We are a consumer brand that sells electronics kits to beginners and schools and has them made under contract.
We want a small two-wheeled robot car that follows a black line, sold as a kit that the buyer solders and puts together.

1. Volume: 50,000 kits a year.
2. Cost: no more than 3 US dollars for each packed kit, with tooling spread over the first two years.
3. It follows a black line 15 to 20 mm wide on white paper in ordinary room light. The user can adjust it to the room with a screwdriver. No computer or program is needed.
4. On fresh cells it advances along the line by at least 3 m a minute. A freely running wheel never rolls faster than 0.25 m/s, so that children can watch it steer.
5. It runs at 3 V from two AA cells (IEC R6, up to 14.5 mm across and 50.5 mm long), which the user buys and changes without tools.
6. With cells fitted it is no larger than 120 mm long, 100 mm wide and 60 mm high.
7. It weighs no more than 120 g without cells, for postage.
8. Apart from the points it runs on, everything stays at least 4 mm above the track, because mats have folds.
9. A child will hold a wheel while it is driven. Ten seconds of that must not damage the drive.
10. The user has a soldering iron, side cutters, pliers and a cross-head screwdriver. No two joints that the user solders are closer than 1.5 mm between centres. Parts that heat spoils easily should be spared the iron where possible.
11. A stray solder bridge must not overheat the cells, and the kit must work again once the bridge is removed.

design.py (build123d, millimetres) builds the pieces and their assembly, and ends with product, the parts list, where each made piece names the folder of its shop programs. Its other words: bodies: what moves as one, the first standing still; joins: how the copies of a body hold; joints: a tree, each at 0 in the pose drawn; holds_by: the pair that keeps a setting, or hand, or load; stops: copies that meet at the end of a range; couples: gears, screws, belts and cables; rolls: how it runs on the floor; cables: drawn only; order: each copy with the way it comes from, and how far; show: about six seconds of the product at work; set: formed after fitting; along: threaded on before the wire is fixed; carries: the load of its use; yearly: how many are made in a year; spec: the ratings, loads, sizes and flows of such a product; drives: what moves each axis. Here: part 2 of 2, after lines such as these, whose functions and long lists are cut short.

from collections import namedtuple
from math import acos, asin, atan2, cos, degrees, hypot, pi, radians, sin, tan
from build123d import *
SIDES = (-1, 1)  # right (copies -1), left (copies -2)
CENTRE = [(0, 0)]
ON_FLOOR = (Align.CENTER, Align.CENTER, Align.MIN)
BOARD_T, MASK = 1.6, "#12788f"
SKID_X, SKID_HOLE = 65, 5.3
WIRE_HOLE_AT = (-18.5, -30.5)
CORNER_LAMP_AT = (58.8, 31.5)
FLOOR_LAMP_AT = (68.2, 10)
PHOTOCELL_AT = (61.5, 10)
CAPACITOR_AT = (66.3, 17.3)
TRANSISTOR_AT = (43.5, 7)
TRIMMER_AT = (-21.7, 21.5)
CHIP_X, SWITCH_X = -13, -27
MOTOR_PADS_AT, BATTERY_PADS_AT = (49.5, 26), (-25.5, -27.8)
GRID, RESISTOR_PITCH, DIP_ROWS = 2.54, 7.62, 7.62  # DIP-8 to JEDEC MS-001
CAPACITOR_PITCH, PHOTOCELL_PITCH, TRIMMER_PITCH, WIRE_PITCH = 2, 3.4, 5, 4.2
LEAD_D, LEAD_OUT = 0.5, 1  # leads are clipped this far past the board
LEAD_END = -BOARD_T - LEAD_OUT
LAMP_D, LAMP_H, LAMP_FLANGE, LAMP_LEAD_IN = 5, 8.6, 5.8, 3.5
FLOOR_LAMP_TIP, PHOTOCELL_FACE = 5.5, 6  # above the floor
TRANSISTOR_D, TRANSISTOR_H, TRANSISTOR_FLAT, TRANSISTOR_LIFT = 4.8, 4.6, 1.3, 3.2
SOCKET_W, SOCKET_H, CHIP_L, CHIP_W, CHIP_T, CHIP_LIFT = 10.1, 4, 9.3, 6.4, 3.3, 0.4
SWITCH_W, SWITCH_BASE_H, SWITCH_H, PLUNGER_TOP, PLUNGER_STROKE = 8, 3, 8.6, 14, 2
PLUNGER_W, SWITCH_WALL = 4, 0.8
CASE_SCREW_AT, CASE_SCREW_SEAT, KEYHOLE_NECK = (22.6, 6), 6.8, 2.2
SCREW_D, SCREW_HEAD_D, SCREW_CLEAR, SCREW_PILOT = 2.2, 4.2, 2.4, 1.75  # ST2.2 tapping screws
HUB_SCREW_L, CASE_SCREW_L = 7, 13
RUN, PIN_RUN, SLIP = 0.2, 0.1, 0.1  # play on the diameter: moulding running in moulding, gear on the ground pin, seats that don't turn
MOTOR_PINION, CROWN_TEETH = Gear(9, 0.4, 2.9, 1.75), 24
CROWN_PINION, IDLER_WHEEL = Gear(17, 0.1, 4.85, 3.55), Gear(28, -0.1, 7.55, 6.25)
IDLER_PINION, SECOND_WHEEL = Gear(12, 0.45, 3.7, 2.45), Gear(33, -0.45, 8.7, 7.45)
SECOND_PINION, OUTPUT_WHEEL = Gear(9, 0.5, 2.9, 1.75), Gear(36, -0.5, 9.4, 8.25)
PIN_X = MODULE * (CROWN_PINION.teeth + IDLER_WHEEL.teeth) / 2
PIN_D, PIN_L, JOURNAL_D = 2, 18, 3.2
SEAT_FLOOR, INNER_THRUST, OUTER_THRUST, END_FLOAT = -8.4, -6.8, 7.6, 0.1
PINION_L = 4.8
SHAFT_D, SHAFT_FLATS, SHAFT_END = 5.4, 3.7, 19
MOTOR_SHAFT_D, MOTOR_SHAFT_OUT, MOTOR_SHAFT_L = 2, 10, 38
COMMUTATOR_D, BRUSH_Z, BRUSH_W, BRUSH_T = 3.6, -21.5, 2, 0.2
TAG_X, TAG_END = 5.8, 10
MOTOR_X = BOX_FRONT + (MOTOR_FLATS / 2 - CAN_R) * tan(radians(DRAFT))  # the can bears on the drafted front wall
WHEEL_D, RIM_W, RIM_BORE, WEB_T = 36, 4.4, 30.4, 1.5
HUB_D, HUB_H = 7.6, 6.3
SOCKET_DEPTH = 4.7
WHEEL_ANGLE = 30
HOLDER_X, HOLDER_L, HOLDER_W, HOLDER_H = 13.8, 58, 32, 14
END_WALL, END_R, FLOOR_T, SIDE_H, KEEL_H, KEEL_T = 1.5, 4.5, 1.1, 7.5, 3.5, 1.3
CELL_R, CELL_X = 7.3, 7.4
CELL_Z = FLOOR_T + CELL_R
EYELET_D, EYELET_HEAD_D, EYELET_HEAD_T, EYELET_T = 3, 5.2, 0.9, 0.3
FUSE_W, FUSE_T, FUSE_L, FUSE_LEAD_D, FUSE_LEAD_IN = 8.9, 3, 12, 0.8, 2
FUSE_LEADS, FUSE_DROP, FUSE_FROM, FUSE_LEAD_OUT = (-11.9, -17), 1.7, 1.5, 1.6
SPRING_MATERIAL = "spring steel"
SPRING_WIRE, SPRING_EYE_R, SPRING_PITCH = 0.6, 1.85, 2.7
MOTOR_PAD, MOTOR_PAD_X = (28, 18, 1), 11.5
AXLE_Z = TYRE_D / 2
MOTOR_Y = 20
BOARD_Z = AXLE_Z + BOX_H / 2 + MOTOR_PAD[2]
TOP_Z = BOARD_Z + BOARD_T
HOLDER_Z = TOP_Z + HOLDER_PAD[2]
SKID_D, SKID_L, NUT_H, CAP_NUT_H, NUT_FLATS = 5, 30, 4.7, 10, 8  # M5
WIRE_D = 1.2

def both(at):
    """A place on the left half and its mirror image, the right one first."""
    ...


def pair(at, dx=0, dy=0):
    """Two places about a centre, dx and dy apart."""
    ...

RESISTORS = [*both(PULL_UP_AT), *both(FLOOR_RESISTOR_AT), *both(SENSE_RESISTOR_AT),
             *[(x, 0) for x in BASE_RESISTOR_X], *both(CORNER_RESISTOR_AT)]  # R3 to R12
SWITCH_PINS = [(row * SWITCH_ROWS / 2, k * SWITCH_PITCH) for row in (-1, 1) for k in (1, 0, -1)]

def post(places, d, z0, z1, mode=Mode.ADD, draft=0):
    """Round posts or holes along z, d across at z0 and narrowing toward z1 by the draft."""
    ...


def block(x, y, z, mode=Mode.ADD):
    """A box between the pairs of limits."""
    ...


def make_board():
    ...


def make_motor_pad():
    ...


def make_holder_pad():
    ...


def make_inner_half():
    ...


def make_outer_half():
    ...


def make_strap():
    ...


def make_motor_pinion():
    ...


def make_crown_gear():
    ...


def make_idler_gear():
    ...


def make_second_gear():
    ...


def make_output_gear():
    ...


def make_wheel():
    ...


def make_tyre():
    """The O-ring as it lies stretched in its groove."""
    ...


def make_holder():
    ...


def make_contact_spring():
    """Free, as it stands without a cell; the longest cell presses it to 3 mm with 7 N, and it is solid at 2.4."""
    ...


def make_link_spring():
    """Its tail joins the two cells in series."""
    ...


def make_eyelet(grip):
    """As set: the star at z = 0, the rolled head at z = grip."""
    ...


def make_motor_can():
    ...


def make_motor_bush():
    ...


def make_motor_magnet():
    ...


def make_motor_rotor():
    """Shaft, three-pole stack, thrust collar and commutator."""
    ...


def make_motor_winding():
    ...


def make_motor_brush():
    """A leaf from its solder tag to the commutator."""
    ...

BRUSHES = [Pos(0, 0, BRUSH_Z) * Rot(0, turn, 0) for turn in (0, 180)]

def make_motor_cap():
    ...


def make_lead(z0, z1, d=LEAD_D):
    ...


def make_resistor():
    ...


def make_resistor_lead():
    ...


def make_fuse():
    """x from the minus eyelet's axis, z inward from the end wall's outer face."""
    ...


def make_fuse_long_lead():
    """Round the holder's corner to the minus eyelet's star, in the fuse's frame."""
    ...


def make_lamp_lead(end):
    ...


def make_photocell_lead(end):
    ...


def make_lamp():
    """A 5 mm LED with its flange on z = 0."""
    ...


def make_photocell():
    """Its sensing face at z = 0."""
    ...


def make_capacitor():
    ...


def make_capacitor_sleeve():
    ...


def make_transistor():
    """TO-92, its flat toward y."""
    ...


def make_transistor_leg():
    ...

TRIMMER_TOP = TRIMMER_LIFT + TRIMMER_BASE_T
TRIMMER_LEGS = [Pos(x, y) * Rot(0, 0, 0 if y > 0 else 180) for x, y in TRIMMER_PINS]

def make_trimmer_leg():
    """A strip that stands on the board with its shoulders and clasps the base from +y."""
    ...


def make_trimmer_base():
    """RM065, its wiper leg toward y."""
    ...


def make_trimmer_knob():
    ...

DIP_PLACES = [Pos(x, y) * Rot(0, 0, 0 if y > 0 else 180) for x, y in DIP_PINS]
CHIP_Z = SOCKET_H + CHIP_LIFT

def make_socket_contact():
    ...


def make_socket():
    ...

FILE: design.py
def make_chip_leg():
    middle = CHIP_Z + CHIP_T / 2
    with BuildPart() as leg:
        block((-0.7, 0.7), (-1.2, 0.125), (middle - 0.125, middle + 0.125))
        block((-0.7, 0.7), (-0.125, 0.125), (SOCKET_H - 0.4, middle))
        block((-0.25, 0.25), (-0.125, 0.125), (1.7, SOCKET_H))
    return leg.part


def make_chip():
    with BuildPart() as chip:
        with BuildSketch(Plane.XY.offset(CHIP_Z + CHIP_T / 2)):
            Rectangle(CHIP_L, CHIP_W)
        extrude(amount=CHIP_T / 2, both=True, taper=7)
        post([(CHIP_L / 2, 0)], 1.8, CHIP_Z + CHIP_T - 0.7, CHIP_Z + CHIP_T, Mode.SUBTRACT)  # pin 1 end
        add([place * make_chip_leg() for place in DIP_PLACES], mode=Mode.SUBTRACT)
    return chip.part


def make_switch_base():
    with BuildPart() as base:
        Box(SWITCH_W, SWITCH_W, SWITCH_BASE_H, align=ON_FLOOR)
        for side in SIDES:  # catches for the cover
            block((-1, 1), (side * (SWITCH_W / 2 - SWITCH_WALL), side * SWITCH_W / 2), (SWITCH_BASE_H, SWITCH_BASE_H + 1.5))
        post(SWITCH_PINS, LEAD_D, 0, 2, Mode.SUBTRACT)
    return base.part


def make_switch_cover():
    inside = SWITCH_W / 2 - SWITCH_WALL
    with BuildPart() as cover:
        block((-SWITCH_W / 2, SWITCH_W / 2), (-SWITCH_W / 2, SWITCH_W / 2), (SWITCH_BASE_H, SWITCH_H))
        chamfer(cover.edges().group_by(Axis.Z)[-1], 0.2)
        block((-inside, inside), (-inside, inside), (0, SWITCH_H - SWITCH_WALL), Mode.SUBTRACT)
        block((-1, 1), (-SWITCH_W, SWITCH_W), (0, SWITCH_BASE_H + 1.5), Mode.SUBTRACT)
        Box(PLUNGER_W + SLIP, PLUNGER_W + SLIP, SWITCH_H, align=ON_FLOOR, mode=Mode.SUBTRACT)
    return cover.part


def make_switch_plunger():
    slider, shoulder = SWITCH_W - 2 * SWITCH_WALL - SLIP, SWITCH_H + 2.6
    with BuildPart() as plunger:
        with BuildSketch(Plane.XY.offset(SWITCH_BASE_H + PLUNGER_STROKE)):
            Rectangle(slider, slider)
        extrude(amount=SWITCH_H - SWITCH_WALL - SWITCH_BASE_H - PLUNGER_STROKE)
        with BuildSketch(Plane.XY.offset(SWITCH_H - SWITCH_WALL)):
            RectangleRounded(PLUNGER_W, PLUNGER_W, 0.3)
        extrude(amount=shoulder - SWITCH_H + SWITCH_WALL)
        chamfer(plunger.edges().group_by(Axis.Z)[-1], 0.25)
        block((-1.5, 1.5), (-1, 1), (shoulder, PLUNGER_TOP))
        chamfer(plunger.edges().group_by(Axis.Z)[-1], 0.3)
    return plunger.part


# Standard parts

def make_pan_screw(d, length, head_d, head_h, tip):
    """Cross-recessed pan head (ISO 7045, DIN 7981); tip is the point's length."""
    with BuildPart() as screw:
        with BuildSketch(Plane.XZ):
            with BuildLine():
                Polyline((0, head_h), (0, -length), (max(d / 2 - tip * (1 if d > 3 else 0.5), 0.2), -length), (d / 2, tip - length), (d / 2, 0),
                         (head_d / 2, 0), (head_d / 2, 0.45 * head_h))
                ThreePointArc((head_d / 2, 0.45 * head_h), (0.44 * head_d, 0.76 * head_h), (0.3 * head_d, 0.93 * head_h))
                TangentArc((0, head_h), (0.3 * head_d, 0.93 * head_h), tangent=(1, 0))
            make_face()
        revolve(axis=Axis.Z)
        for plane in (Plane.XZ, Plane.YZ):
            with BuildSketch(plane):
                Polygon((-0.1 * d, 0.25 * head_h), (0.1 * d, 0.25 * head_h), (0.56 * d, head_h), (-0.56 * d, head_h), align=None)
            extrude(amount=0.11 * d, both=True, mode=Mode.SUBTRACT)
    return screw.part


def hexagon(height):
    with BuildPart() as blank:
        with BuildSketch():
            RegularPolygon(NUT_FLATS / 2, 6, major_radius=False)
        extrude(amount=height)
        with BuildSketch(Plane.XZ):
            r = NUT_FLATS / 2 - 0.05
            Polygon((0, 0), (r, 0), (r + 1, 0.7), (r + 1, height - 0.7), (r, height), (0, height), align=None)
        revolve(axis=Axis.Z, mode=Mode.INTERSECT)
    return blank.part


def make_nut():
    with BuildPart() as nut:
        add(hexagon(NUT_H))
        post(CENTRE, SKID_D, 0, NUT_H, Mode.SUBTRACT)
    return nut.part


def make_cap_nut():
    """DIN 1587; it is jammed on the skid screw in its thread's run-out."""
    dome_r, depth = 3.8, 7.5
    with BuildPart() as nut:
        add(hexagon(4))
        with BuildSketch(Plane.XZ):
            with BuildLine():
                Polyline((0, CAP_NUT_H), (0, 4), (dome_r, 4), (dome_r, CAP_NUT_H - dome_r))
                RadiusArc((dome_r, CAP_NUT_H - dome_r), (0, CAP_NUT_H), -dome_r)
            make_face()
        revolve(axis=Axis.Z)
        post(CENTRE, SKID_D, 0, depth, Mode.SUBTRACT)
    return nut.part


def make_gear_pin():
    with BuildPart() as pin:
        post(CENTRE, PIN_D, 0, PIN_L)
        chamfer(pin.edges().filter_by(GeomType.CIRCLE), 0.2)
    return pin.part


if __name__ == "__main__":
    # Both gear motors are the same unit; the left one is turned over about its length.
    boxes = [Pos(0, side * MOTOR_Y, AXLE_Z) * Rot(-90 * side, 0, 0) for side in SIDES]
    motors = [box * Plane((MOTOR_X, 0, 0), x_dir=(0, 1, 0), z_dir=(-1, 0, 0)).location for box in boxes]
    pins = [box * Pos(PIN_X, 0, 0) for box in boxes]
    shafts = [box * Rot(0, 0, side * WHEEL_ANGLE) for side, box in zip(SIDES, boxes)]
    wheels = [shaft * Pos(0, 0, SHAFT_END - SOCKET_DEPTH) for shaft in shafts]
    on_top = lambda at, turn=0: Pos(*at, TOP_Z) * Rot(0, 0, turn)
    resistors = [on_top(at, 90) for at in RESISTORS]
    corner_lamps = [on_top(at, 90 * side) for side, at in zip(SIDES, both(CORNER_LAMP_AT))]
    floor_lamps = [Pos(*at, FLOOR_LAMP_TIP + LAMP_H) * Rot(180, 0, 0) for at in both(FLOOR_LAMP_AT)]
    photocells = [Pos(*at, PHOTOCELL_FACE) * Rot(0, 0, 90) for at in both(PHOTOCELL_AT)]
    capacitors = [on_top(at) for at in both(CAPACITOR_AT)]
    transistors = [on_top(at) for at in both(TRANSISTOR_AT)]
    trimmers = [on_top(at, 90 - 90 * side) for side, at in zip(SIDES, both(TRIMMER_AT))]
    chip_at, switch_at = on_top((CHIP_X, 0)), on_top((SWITCH_X, 0))
    # Contacts, from the end wall's outer face inward: right rear, right front, left rear, left front
    contacts = [Pos(HOLDER_X + k * CELL_X, side * HOLDER_L / 2, HOLDER_Z + CELL_Z) * Rot(90 * side, 0, 0) for side in SIDES for k in (-1, 1)]
    fuse_at = contacts[0] * Pos(0, FUSE_DROP, 0)
    lead_top = TOP_Z + 0.3

    inner_half, outer_half, strap = make_inner_half(), make_outer_half(), make_strap()
    motor_pinion, crown_gear, idler_gear = make_motor_pinion(), make_crown_gear(), make_idler_gear()
    second_gear, output_gear, gear_pin = make_second_gear(), make_output_gear(), make_gear_pin()
    wheel, tyre, motor_pad = make_wheel(), make_tyre(), make_motor_pad()
    can, bush, magnet, cap, brush = make_motor_can(), make_motor_bush(), make_motor_magnet(), make_motor_cap(), make_motor_brush()
    rotor, winding = make_motor_rotor(), make_motor_winding()
    case_screw = make_pan_screw(SCREW_D, CASE_SCREW_L, SCREW_HEAD_D, 1.8, 1.8)
    hub_screw = make_pan_screw(SCREW_D, HUB_SCREW_L, SCREW_HEAD_D, 1.8, 1.8)
    eyelet = make_eyelet(END_WALL + SPRING_WIRE)
    resistor, resistor_lead, lamp, photocell = make_resistor(), make_resistor_lead(), make_lamp(), make_photocell()
    corner_lead = make_lamp_lead(LEAD_END)
    floor_lead = make_lamp_lead(FLOOR_LAMP_TIP + LAMP_H - lead_top)
    photocell_lead = make_photocell_lead(lead_top - PHOTOCELL_FACE)
    capacitor, sleeve = make_capacitor(), make_capacitor_sleeve()
    transistor, transistor_leg, base_leg = make_transistor(), make_transistor_leg(), make_lead(LEAD_END, TRANSISTOR_LIFT + 1)
    trimmer_base, trimmer_knob, trimmer_leg = make_trimmer_base(), make_trimmer_knob(), make_trimmer_leg()
    socket_contact, chip_leg, switch_pin = make_socket_contact(), make_chip_leg(), make_lead(LEAD_END, 2)

    assembly = Compound(children=[
        Pos(0, 0, BOARD_Z) * make_board(),  # Board-1
        on_top((SKID_X, 0), 10) * make_pan_screw(SKID_D, SKID_L, 9.5, 3.7, 0.6),  # Skid screw-1
        Pos(SKID_X, 0, BOARD_Z - NUT_H) * make_nut(),  # Skid nut-1
        Pos(SKID_X, 0, CAP_NUT_H) * Rot(180, 0, 0) * make_cap_nut(),  # Cap nut-1
        *[Pos(MOTOR_PAD_X, side * MOTOR_Y, BOARD_Z - MOTOR_PAD[2]) * motor_pad for side in SIDES],  # Motor pad
        *[box * Rot(180, 0, 0) * inner_half for box in boxes],  # Inner half
        *[box * outer_half for box in boxes],  # Outer half
        *[box * Pos(*at, CASE_SCREW_SEAT) * case_screw for box in boxes for at in both(CASE_SCREW_AT)],  # Gearbox screw
        *[box * strap for box in boxes],  # Strap
        *[pin * Pos(0, 0, SEAT_FLOOR) * gear_pin for pin in pins],  # Gear pin
        *[motor * Pos(0, 0, MOTOR_SHAFT_OUT - PINION_L) * Rot(0, 0, 90) * motor_pinion for motor in motors],  # Motor pinion
        *[pin * crown_gear for pin in pins],  # Crown gear
        *[box * idler_gear for box in boxes],  # Idler gear
        *[pin * second_gear for pin in pins],  # Second gear
        *[shaft * output_gear for shaft in shafts],  # Output gear
        *[place * wheel for place in wheels],  # Wheel
        *[place * Pos(0, 0, RIM_W / 2) * tyre for place in wheels],  # Tyre
        *[place * Pos(0, 0, HUB_H) * hub_screw for place in wheels],  # Hub screw
        *[motor * can for motor in motors],  # Motor can
        *[motor * bush for motor in motors],  # Motor bush
        *[motor * Rot(0, 0, turn) * magnet for motor in motors for turn in (0, 180)],  # Motor magnet
        *[motor * cap for motor in motors],  # Motor end cap
        *[motor * place * brush for motor in motors for place in BRUSHES],  # Motor brush
        *[motor * rotor for motor in motors],  # Motor rotor
        *[motor * Rot(0, 0, turn) * winding for motor in motors for turn in (0, 120, 240)],  # Motor winding
        on_top((HOLDER_X, 0)) * make_holder_pad(),  # Holder pad-1
        Pos(HOLDER_X, 0, HOLDER_Z) * make_holder(),  # Holder-1
        contacts[0] * Pos(0, 0, END_WALL) * make_contact_spring(),  # Contact spring-1
        contacts[3] * Pos(0, 0, END_WALL) * make_link_spring(),  # Link spring-1
        *[contacts[k] * eyelet for k in (0, 2, 3)],  # Eyelet
        contacts[1] * make_eyelet(END_WALL),  # Plus eyelet-1
        fuse_at * make_fuse(),  # Fuse-1
        fuse_at * make_fuse_long_lead(),  # Fuse long lead-1
        fuse_at * Pos(FUSE_LEADS[1], 0, 0) * make_lead(-FUSE_LEAD_OUT, FUSE_FROM + FUSE_LEAD_IN, FUSE_LEAD_D),  # Fuse short lead-1
        *[place * resistor for place in resistors],  # Resistor
        *[place * Rot(0, 0, turn) * resistor_lead for place in resistors for turn in (0, 180)],  # Resistor lead
        *[place * lamp for place in corner_lamps],  # Corner LED
        *[place * Pos(at) * corner_lead for place in corner_lamps for at in pair((0, 0), dx=GRID)],  # Corner LED lead
        *[place * lamp for place in floor_lamps],  # Floor LED
        *[place * Pos(at) * floor_lead for place in floor_lamps for at in pair((0, 0), dx=GRID)],  # Floor LED lead
        *[place * photocell for place in photocells],  # Photoresistor
        *[place * Pos(at) * photocell_lead for place in photocells for at in pair((0, 0), dx=PHOTOCELL_PITCH)],  # Photoresistor lead
        *[place * capacitor for place in capacitors],  # Capacitor
        *[place * sleeve for place in capacitors],  # Capacitor sleeve
        *[place * transistor for place in transistors],  # Transistor
        *[place * Rot(0, 0, turn) * transistor_leg for place in transistors for turn in (0, 180)],  # Transistor outer leg
        *[place * base_leg for place in transistors],  # Transistor base leg
        *[place * trimmer_base for place in trimmers],  # Trimmer
        *[place * trimmer_knob for place in trimmers],  # Trimmer knob
        *[place * leg * trimmer_leg for place in trimmers for leg in TRIMMER_LEGS],  # Trimmer leg
        chip_at * make_socket(),  # Socket-1
        *[chip_at * place * socket_contact for place in DIP_PLACES],  # Socket contact
        chip_at * make_chip(),  # Comparator-1
        *[chip_at * place * chip_leg for place in DIP_PLACES],  # Comparator leg
        switch_at * make_switch_base(),  # Switch base-1
        switch_at * make_switch_cover(),  # Switch cover-1
        switch_at * make_switch_plunger(),  # Switch plunger-1
        *[switch_at * Pos(at) * switch_pin for at in SWITCH_PINS],  # Switch pin
    ])


def copies(name, count, k=1):
    """The names of the k-th set of so many copies."""
    return [f"{name}-{count * (k - 1) + n + 1}" for n in range(count)]


def unit(name, pieces):
    """The pieces of one bought unit: finish, material and grams of each."""
    return {piece: {"bought": name, "finish": finish, "material": material, "grams": grams} for piece, (finish, material, grams) in pieces.items()}


def made(folder, material, finish, **more):
    return {"folder": folder, "material": material, "finish": finish, **more}


def wire(colour, *points):
    return {"d": WIRE_D, "finish": colour, "through": [["frame", at, way] for at, way in points]}


def motor_wires(side):
    """From the pads under the ear, round the end cap, to the tags; red goes to the tag nearer the board."""
    plus, minus = pair(MOTOR_PADS_AT, dx=WIRE_PITCH)
    tag_x, tag_y, tag_z = MOTOR_X - BRUSH_Z, MOTOR_Y - TAG_END + 0.8, TAG_X + BRUSH_T + WIRE_D / 2
    runs = {RED: [((*plus, BOARD_Z), DOWN), ((48.3, 27.8, 28), (0.42, 0.68, -0.6)), ((52.5, 30.5, 25.2), (0.9, 0.15, -0.35)),
                  ((58.5, 28, 23.5), (0.7, -0.7, -0.1)), ((59.5, 19, 24.5), (-0.25, -1, 0.15)), ((53, 11.3, 26), (-1, -0.3, 0)),
                  ((tag_x, tag_y, AXLE_Z + tag_z), (-1, 0, 0))],
            BLACK: [((*minus, BOARD_Z), DOWN), ((54.8, 27, 27.3), (1, 0.25, -0.45)), ((62.5, 24.5, 23.5), (0.5, -0.6, -0.6)),
                    ((60, 15.5, 16), (-0.7, -0.6, -0.4)), ((53, 11.3, 13.1), (-1, -0.2, -0.1)), ((tag_x, tag_y, AXLE_Z - tag_z), (-1, 0, 0))]}
    flip = lambda v: [v[0], side * v[1], v[2]]
    return [wire(colour, *[(flip(at), flip(way)) for at, way in run]) for colour, run in runs.items()]


def battery_wires():
    """Red from the plus eyelet along the board's edge, black from the fuse; both down through the tail and up into their pads."""
    minus, plus = pair(BATTERY_PADS_AT, dx=WIRE_PITCH)
    x, y = WIRE_HOLE_AT
    wall, star_z = -HOLDER_L / 2 - EYELET_T - WIRE_D / 2, HOLDER_Z + CELL_Z - 2
    inner, outer, arch = y + 0.7, y - 0.7, TOP_Z + 3
    return [wire(RED, ([HOLDER_X + CELL_X, wall, star_z], [-0.5, 0, -1]), ([13, wall - 0.2, arch], [-1, 0, -0.1]), ([0, inner, arch - 0.5], [-1, 0, 0]),
                 ([x + 4.4, inner, arch], [-1, 0, 0]), ([x, inner, BOARD_Z + 0.2], DOWN), ([x + 2, y + 2, 25], [0.05, 0.15, -1]),
                 ([-20.9, -27.3, 20.5], [-1, 0.1, 0]), ([-25.3, -27.1, 25], UP), ([*plus, BOARD_Z], UP)),
            wire(BLACK, ([HOLDER_X - CELL_X + FUSE_LEADS[1], -HOLDER_L / 2 - FUSE_LEAD_OUT - WIRE_D / 2, HOLDER_Z + CELL_Z - FUSE_DROP], [-1, 0, 0]),
                 ([x, outer, BOARD_Z + 0.2], DOWN),
                 ([(x + minus[0]) / 2, (outer + minus[1]) / 2, 26.5], [-1, 0.35, 0]), ([*minus, BOARD_Z], UP))]


RED, BLACK, YELLOW, WHITE = "#c8202c plastic", "black plastic", "#e8dc3c plastic", "#f2f0e8 plastic"
HANDS = [(k + 1, side, name) for k, (side, name) in enumerate(zip(SIDES, ("right", "left")))]
TIN = ("tin", "copper", 0.01)
UP, DOWN = [0, 0, 1], [0, 0, -1]


def motor_parts(k):
    return [f"Motor can-{k}", f"Motor bush-{k}", *copies("Motor magnet", 2, k), f"Motor end cap-{k}", *copies("Motor brush", 2, k),
            f"Motor rotor-{k}", *copies("Motor winding", 3, k)]


def drive_steps(k, side, name):
    """The gearbox is stacked in its inner half: the pin is pressed to its seat's floor, and each gear is greased as it goes in."""
    out = {"from": [0, side, 0], "travel": 35}
    return [
        {"group": f"{name} motor", "steps": [{"put": motor_parts(k)}, {"put": [f"Motor pinion-{k}"], "from": [-1, 0, 0], "travel": 12}]},
        {"group": f"{name} wheel", "steps": [{"put": [f"Wheel-{k}"]}, {"put": [f"Tyre-{k}"], **out}]},
        {"group": f"{name} drive", "steps": [
            {"put": [f"Inner half-{k}"]}, {"put": [f"Gear pin-{k}"], **out}, {"put": [f"Idler gear-{k}"], **out},
            {"put": [f"Crown gear-{k}"], **out}, {"put": [f"@{name} motor"], **out}, {"put": [f"Second gear-{k}"], **out},
            {"put": [f"Output gear-{k}"], **out}, {"put": [f"Outer half-{k}"], **out}, {"put": copies("Gearbox screw", 2, k), **out},
            {"put": [f"Strap-{k}"], "from": [1, 0, 0], "travel": 30},
            {"put": [f"@{name} wheel"], **out}, {"put": [f"Hub screw-{k}"], **out},
            {"put": [f"Motor pad-{k}"], "from": UP, "travel": 15}]},
        {"put": [f"@{name} drive"], "from": DOWN, "travel": 45}]


def hinge(name, at, axis=(0, 1, 0), **more):
    return {"name": name, "type": "hinge", "on": "frame", "moves": name, "at": at, "axis": axis, **more}


SOLDERED = [*copies("Resistor lead", 20), *copies("Corner LED lead", 4), *copies("Floor LED lead", 4), *copies("Photoresistor lead", 4),
            *copies("Capacitor", 2), *copies("Transistor outer leg", 4), *copies("Transistor base leg", 2), *copies("Trimmer leg", 6),
            *copies("Socket contact", 8), *copies("Switch pin", 6)]
from_top, from_below = {"from": UP, "travel": 20}, {"from": DOWN, "travel": 35}

product = {
    "name": "Line-following car",
    "yearly": 50000,
    "pieces": {
        "Board": made("board", "FR4", f"{MASK} mask"),
        "Inner half": made("inner_half", "ABS", YELLOW),
        "Outer half": made("outer_half", "ABS", YELLOW),
        "Strap": made("strap", "TPU", "clear", flexible=True),
        "Motor pinion": made("motor_pinion", "acetal (POM)", WHITE),
        "Crown gear": made("crown_gear", "acetal (POM)", WHITE),
        "Idler gear": made("idler_gear", "acetal (POM)", WHITE),
        "Second gear": made("second_gear", "acetal (POM)", WHITE),
        "Output gear": made("output_gear", "acetal (POM)", WHITE),
        "Wheel": made("wheel", "ABS", "#fbb80f plastic"),
        "Holder": made("holder", "ABS", BLACK),  # ABS takes the tape
        "Contact spring": made("contact_spring", SPRING_MATERIAL, "nickel", flexible=True),
        "Link spring": made("link_spring", SPRING_MATERIAL, "nickel", flexible=True),
        "Motor pad": made("motor_pad", "foam", "black foam"),
        "Holder pad": made("holder_pad", "foam", "black foam"),
        "Skid screw": {"bought": "ISO7045 M5x30", "finish": "nickel"},
        "Skid nut": {"bought": "ISO4032 M5", "finish": "nickel"},
        "Cap nut": {"bought": "DIN1587 M5", "finish": "nickel"},
        "Gearbox screw": {"bought": "TAPPING 2.2x13", "finish": "nickel"},
        "Hub screw": {"bought": "TAPPING 2.2x7", "finish": "nickel"},
        "Gear pin": {"bought": "ISO2338 2x18"},
        "Tyre": {"bought": "silicone O-ring 29 x 3, 60 Shore A", "finish": "black rubber", "material": "silicone", "grams": 0.8},
        "Eyelet": {"bought": "brass eyelet 3 x 4, star set", "finish": "brass", "material": "brass C260", "set": True},
        "Plus eyelet": {"bought": "brass eyelet 3 x 3.5, star set", "finish": "brass", "material": "brass C260", "set": True},
        **unit("brushed DC motor, frame 130, 3 V, 4300 rpm, 0.15 A free, 0.8 A and 2 mN m stalled, knurled shaft", {
            "Motor can": ("zinc steel", "steel DC01", 6), "Motor bush": ("bronze", "sintered bronze", 0.2),
            "Motor magnet": ("#3a3a3c plastic", "ferrite", 1.8), "Motor end cap": (WHITE, "PA6", 0.9),
            "Motor brush": ("copper", "phosphor bronze", 0.05), "Motor rotor": ("steel", "electrical steel M400-50A", 4.4),
            "Motor winding": ("copper", "copper", 0.6)}),
        **unit("resettable fuse, radial, holds 1.1 A, trips at 2.2 A, 16 V, leads 20 mm long", {
            "Fuse": ("#e0a63a plastic", "epoxy", 0.5), "Fuse long lead": ("tin", "copper", 0.07), "Fuse short lead": ("tin", "copper", 0.02)}),
        **unit("metal film resistor 0207, 1/4 W (51 R, 100 R, 1 k, 3.3 k as on the board)", {"Resistor": ("#1f8fdc plastic", "ceramic", 0.1), "Resistor lead": TIN}),
        **unit("5 mm LED, red diffused, 2 V 30 mA", {"Corner LED": ("#e8323a plastic", "epoxy", 0.25), "Corner LED lead": TIN}),
        **unit("5 mm LED, red in a clear lens, 2 V 30 mA", {"Floor LED": ("clear", "epoxy", 0.25), "Floor LED lead": ("tin", "copper", 0.04)}),
        **unit("CdS photoresistor GL5516, 5 mm", {"Photoresistor": ("#c98f78 plastic", "ceramic", 0.12), "Photoresistor lead": ("tin", "copper", 0.04)}),
        **unit("electrolytic capacitor 100 uF 16 V, 5 x 11", {"Capacitor": ("aluminium", "aluminium", 0.4), "Capacitor sleeve": ("#14161f plastic", "PVC", 0.03)}),
        **unit("PNP transistor SS8550, TO-92, 25 V 1.5 A", {"Transistor": (BLACK, "epoxy", 0.15), "Transistor outer leg": TIN, "Transistor base leg": TIN}),
        **unit("trimmer potentiometer RM065, 10 k", {"Trimmer": ("#1450c8 plastic", "PBT-GF30", 0.2), "Trimmer knob": (WHITE, "PA6", 0.06), "Trimmer leg": ("tin", "steel DC01", 0.03)}),
        **unit("IC socket DIP-8 with spring clip contacts", {"Socket": (BLACK, "PBT-GF30", 0.35), "Socket contact": ("tin", "phosphor bronze", 0.02)}),
        **unit("dual comparator LM393, DIP-8", {"Comparator": ("#2a2b30 plastic", "epoxy", 0.4), "Comparator leg": TIN}),
        **unit("latching push switch 8 x 8, DPDT, 30 V 0.5 A a pole", {
            "Switch base": (BLACK, "PA6", 0.25), "Switch cover": ("#85868c plastic", "PA6", 0.15),
            "Switch plunger": ("#e4e0ea plastic", "acetal (POM)", 0.2), "Switch pin": TIN}),
    },
    "bodies": {
        "frame": ["Board-1"],
        **{body: members for k, side, name in HANDS for body, members in {
            f"{name} wheel": [f"Output gear-{k}", f"Wheel-{k}", f"Tyre-{k}", f"Hub screw-{k}"],
            f"{name} second gear": [f"Second gear-{k}"],
            f"{name} idler": [f"Idler gear-{k}"],
            f"{name} crown": [f"Crown gear-{k}"],
            f"{name} rotor": [f"Motor rotor-{k}", *copies("Motor winding", 3, k), f"Motor pinion-{k}"],
            f"{name} trimmer": [f"Trimmer knob-{k}"]}.items()},
        "switch": ["Switch plunger-1"],
    },
    "joins": [
        *[[lead, "Board-1", "solder"] for lead in SOLDERED],
        *[[f"Comparator leg-{n}", f"Socket contact-{n}", "clamp"] for n in range(1, 9)],
        ["Holder pad-1", "Board-1", "glue"], ["Holder-1", "Holder pad-1", "glue"],
        *[[eyelet_copy, "Holder-1", "stake"] for eyelet_copy in (*copies("Eyelet", 3), "Plus eyelet-1")],
        ["Fuse long lead-1", "Eyelet-1", "solder"],
        ["Eyelet-1", "Contact spring-1", "stake"], ["Eyelet-2", "Link spring-1", "stake"], ["Eyelet-3", "Link spring-1", "stake"],
        *[join for k, side, name in HANDS for join in (
            [f"Motor pad-{k}", "Board-1", "glue"], [f"Motor pad-{k}", f"Inner half-{k}", "glue"], [f"Motor pad-{k}", f"Outer half-{k}", "glue"],
            [f"Strap-{k}", f"Inner half-{k}", "snap"], [f"Strap-{k}", f"Outer half-{k}", "snap"],
            [f"Gear pin-{k}", f"Inner half-{k}", "press"], [f"Motor pinion-{k}", f"Motor rotor-{k}", "press"], [f"Tyre-{k}", f"Wheel-{k}", "press"])],
    ],
    "joints": [
        *[joint for k, side, name in HANDS for joint in (
            hinge(f"{name} wheel", [0, side * MOTOR_Y, AXLE_Z]),
            hinge(f"{name} second gear", [PIN_X, side * MOTOR_Y, AXLE_Z]),
            hinge(f"{name} idler", [0, side * MOTOR_Y, AXLE_Z]),
            hinge(f"{name} crown", [PIN_X, side * MOTOR_Y, AXLE_Z]),
            hinge(f"{name} rotor", [MOTOR_X, side * MOTOR_Y, AXLE_Z], (1, 0, 0)),
            hinge(f"{name} trimmer", [*both(TRIMMER_AT)[k - 1], TOP_Z + TRIMMER_TOP], UP, range=[-105, 105], holds_by=[f"Trimmer knob-{k}", f"Trimmer-{k}"]))],
        {"name": "switch", "type": "slide", "on": "frame", "moves": "switch", "at": [SWITCH_X, 0, TOP_Z + SWITCH_H], "axis": DOWN,
         "range": [0, PLUNGER_STROKE], "holds_by": ["Switch plunger-1", "Switch cover-1"]},
    ],
    "stops": [{"joint": "switch", "at": 0, "between": ["Switch plunger-1", "Switch cover-1"]},
              {"joint": "switch", "at": PLUNGER_STROKE, "between": ["Switch plunger-1", "Switch base-1"]}],
    "couples": [couple for k, side, name in HANDS for couple in (
        {"follows": f"{name} second gear", "drive": f"{name} wheel", "ratio": -OUTPUT_WHEEL.teeth / SECOND_PINION.teeth, "between": [f"Second gear-{k}", f"Output gear-{k}"]},
        {"follows": f"{name} idler", "drive": f"{name} second gear", "ratio": -SECOND_WHEEL.teeth / IDLER_PINION.teeth, "between": [f"Idler gear-{k}", f"Second gear-{k}"]},
        {"follows": f"{name} crown", "drive": f"{name} idler", "ratio": -IDLER_WHEEL.teeth / CROWN_PINION.teeth, "between": [f"Crown gear-{k}", f"Idler gear-{k}"]},
        {"follows": f"{name} rotor", "drive": f"{name} crown", "ratio": side * CROWN_TEETH / MOTOR_PINION.teeth, "between": [f"Motor pinion-{k}", f"Crown gear-{k}"]})],
    # 2 mN m stalled x 48.3 x 0.73 through four greased meshes and their journals = 0.07 N m; 4300 rpm / 48.3 = 89 rpm without load; the car needs 0.005 N m
    "drives": [{"joint": f"{name} wheel", "by": [f"Motor can-{k}", f"Motor rotor-{k}"], "rated": 0.02, "peak": 0.07, "speed": 534} for k, side, name in HANDS],
    "rolls": {"along": [1, 0, 0], "wheels": [[f"{name} wheel", f"Tyre-{k}"] for k, side, name in HANDS]},
    "carries": [{"on": ["Holder-1"], "newtons": 0.5}],  # two alkaline cells
    # One rail: 3 V from two AA cells (not supplied), 0.35 A running and 0.9 A with a motor stalled, by the holder's red and black leads to J1.
    # The fuse F1 stands between the holder's minus contact and the black lead, ahead of J1.
    # The latching switch SW1, both poles in parallel, lies behind it on the board and cuts everything: it is the stop button.
    # Right motor: Q1 from U1 pin 1, by its red and black wires from J2, with D5 across. Left motor: Q2 from U1 pin 7, from J3, with D6.
    "cables": [*battery_wires(), *[run for side in SIDES for run in motor_wires(side)]],
    # The wires are soldered with the holder and with each drive; a buyer screws the wheels on and tapes the ready-made gear motors down.
    "order": [
        {"put": ["Board-1"]},
        *[{"put": [f"Resistor-{k}", *copies("Resistor lead", 2, k)], **from_top} for k in range(1, len(RESISTORS) + 1)],
        {"put": ["Socket-1", *copies("Socket contact", 8)], **from_top},
        *[{"put": parts, **from_top} for k in (1, 2) for parts in (
            [f"Transistor-{k}", *copies("Transistor outer leg", 2, k), f"Transistor base leg-{k}"],
            [f"Trimmer-{k}", f"Trimmer knob-{k}", *copies("Trimmer leg", 3, k)],
            [f"Corner LED-{k}", *copies("Corner LED lead", 2, k)],
            [f"Capacitor-{k}", f"Capacitor sleeve-{k}"])],
        {"put": ["Switch base-1", "Switch cover-1", "Switch plunger-1", *copies("Switch pin", 6)], **from_top},
        {"group": "holder", "steps": [
            {"put": ["Holder-1"]}, {"put": ["Contact spring-1", "Link spring-1"], **from_top},
            {"put": ["Eyelet-1", "Plus eyelet-1"], "path": [[0, 14, 0], [0, 0, 20]]},
            {"put": ["Eyelet-2", "Eyelet-3"], "path": [[0, -14, 0], [0, 0, 20]]},
            {"put": ["Fuse-1", "Fuse long lead-1", "Fuse short lead-1"], "from": [0, -1, 0], "travel": 20}]},
        {"put": ["Holder pad-1"], **from_top}, {"put": ["@holder"], **from_top},
        {"put": ["Skid screw-1"], "from": UP, "travel": 45}, {"put": ["Skid nut-1"], **from_below}, {"put": ["Cap nut-1"], **from_below},
        *[{"put": parts, **from_below} for k in (1, 2) for parts in (
            [f"Photoresistor-{k}", *copies("Photoresistor lead", 2, k)], [f"Floor LED-{k}", *copies("Floor LED lead", 2, k)])],
        *[step for hand in HANDS for step in drive_steps(*hand)],
        {"put": ["Comparator-1", *copies("Comparator leg", 8)], **from_top},
    ],
    "show": [
        {"move": {"right trimmer": 40, "left trimmer": -40}, "seconds": 0.7},
        {"move": {"switch": PLUNGER_STROKE}, "seconds": 0.4},
        {"light": True, "seconds": 0.3},
        {"move": {"roll": 250}, "seconds": 4, "steady": True},
        {"move": {"switch": 0}, "seconds": 0.4},
    ],
    "spec": {"grams": 104, "volts": 3, "size": [104, 85, 49],
             "loads": [{"joint": f"{name} wheel", "newton_metres": 0.07} for k, side, name in HANDS]},  # a wheel held against its motor
}
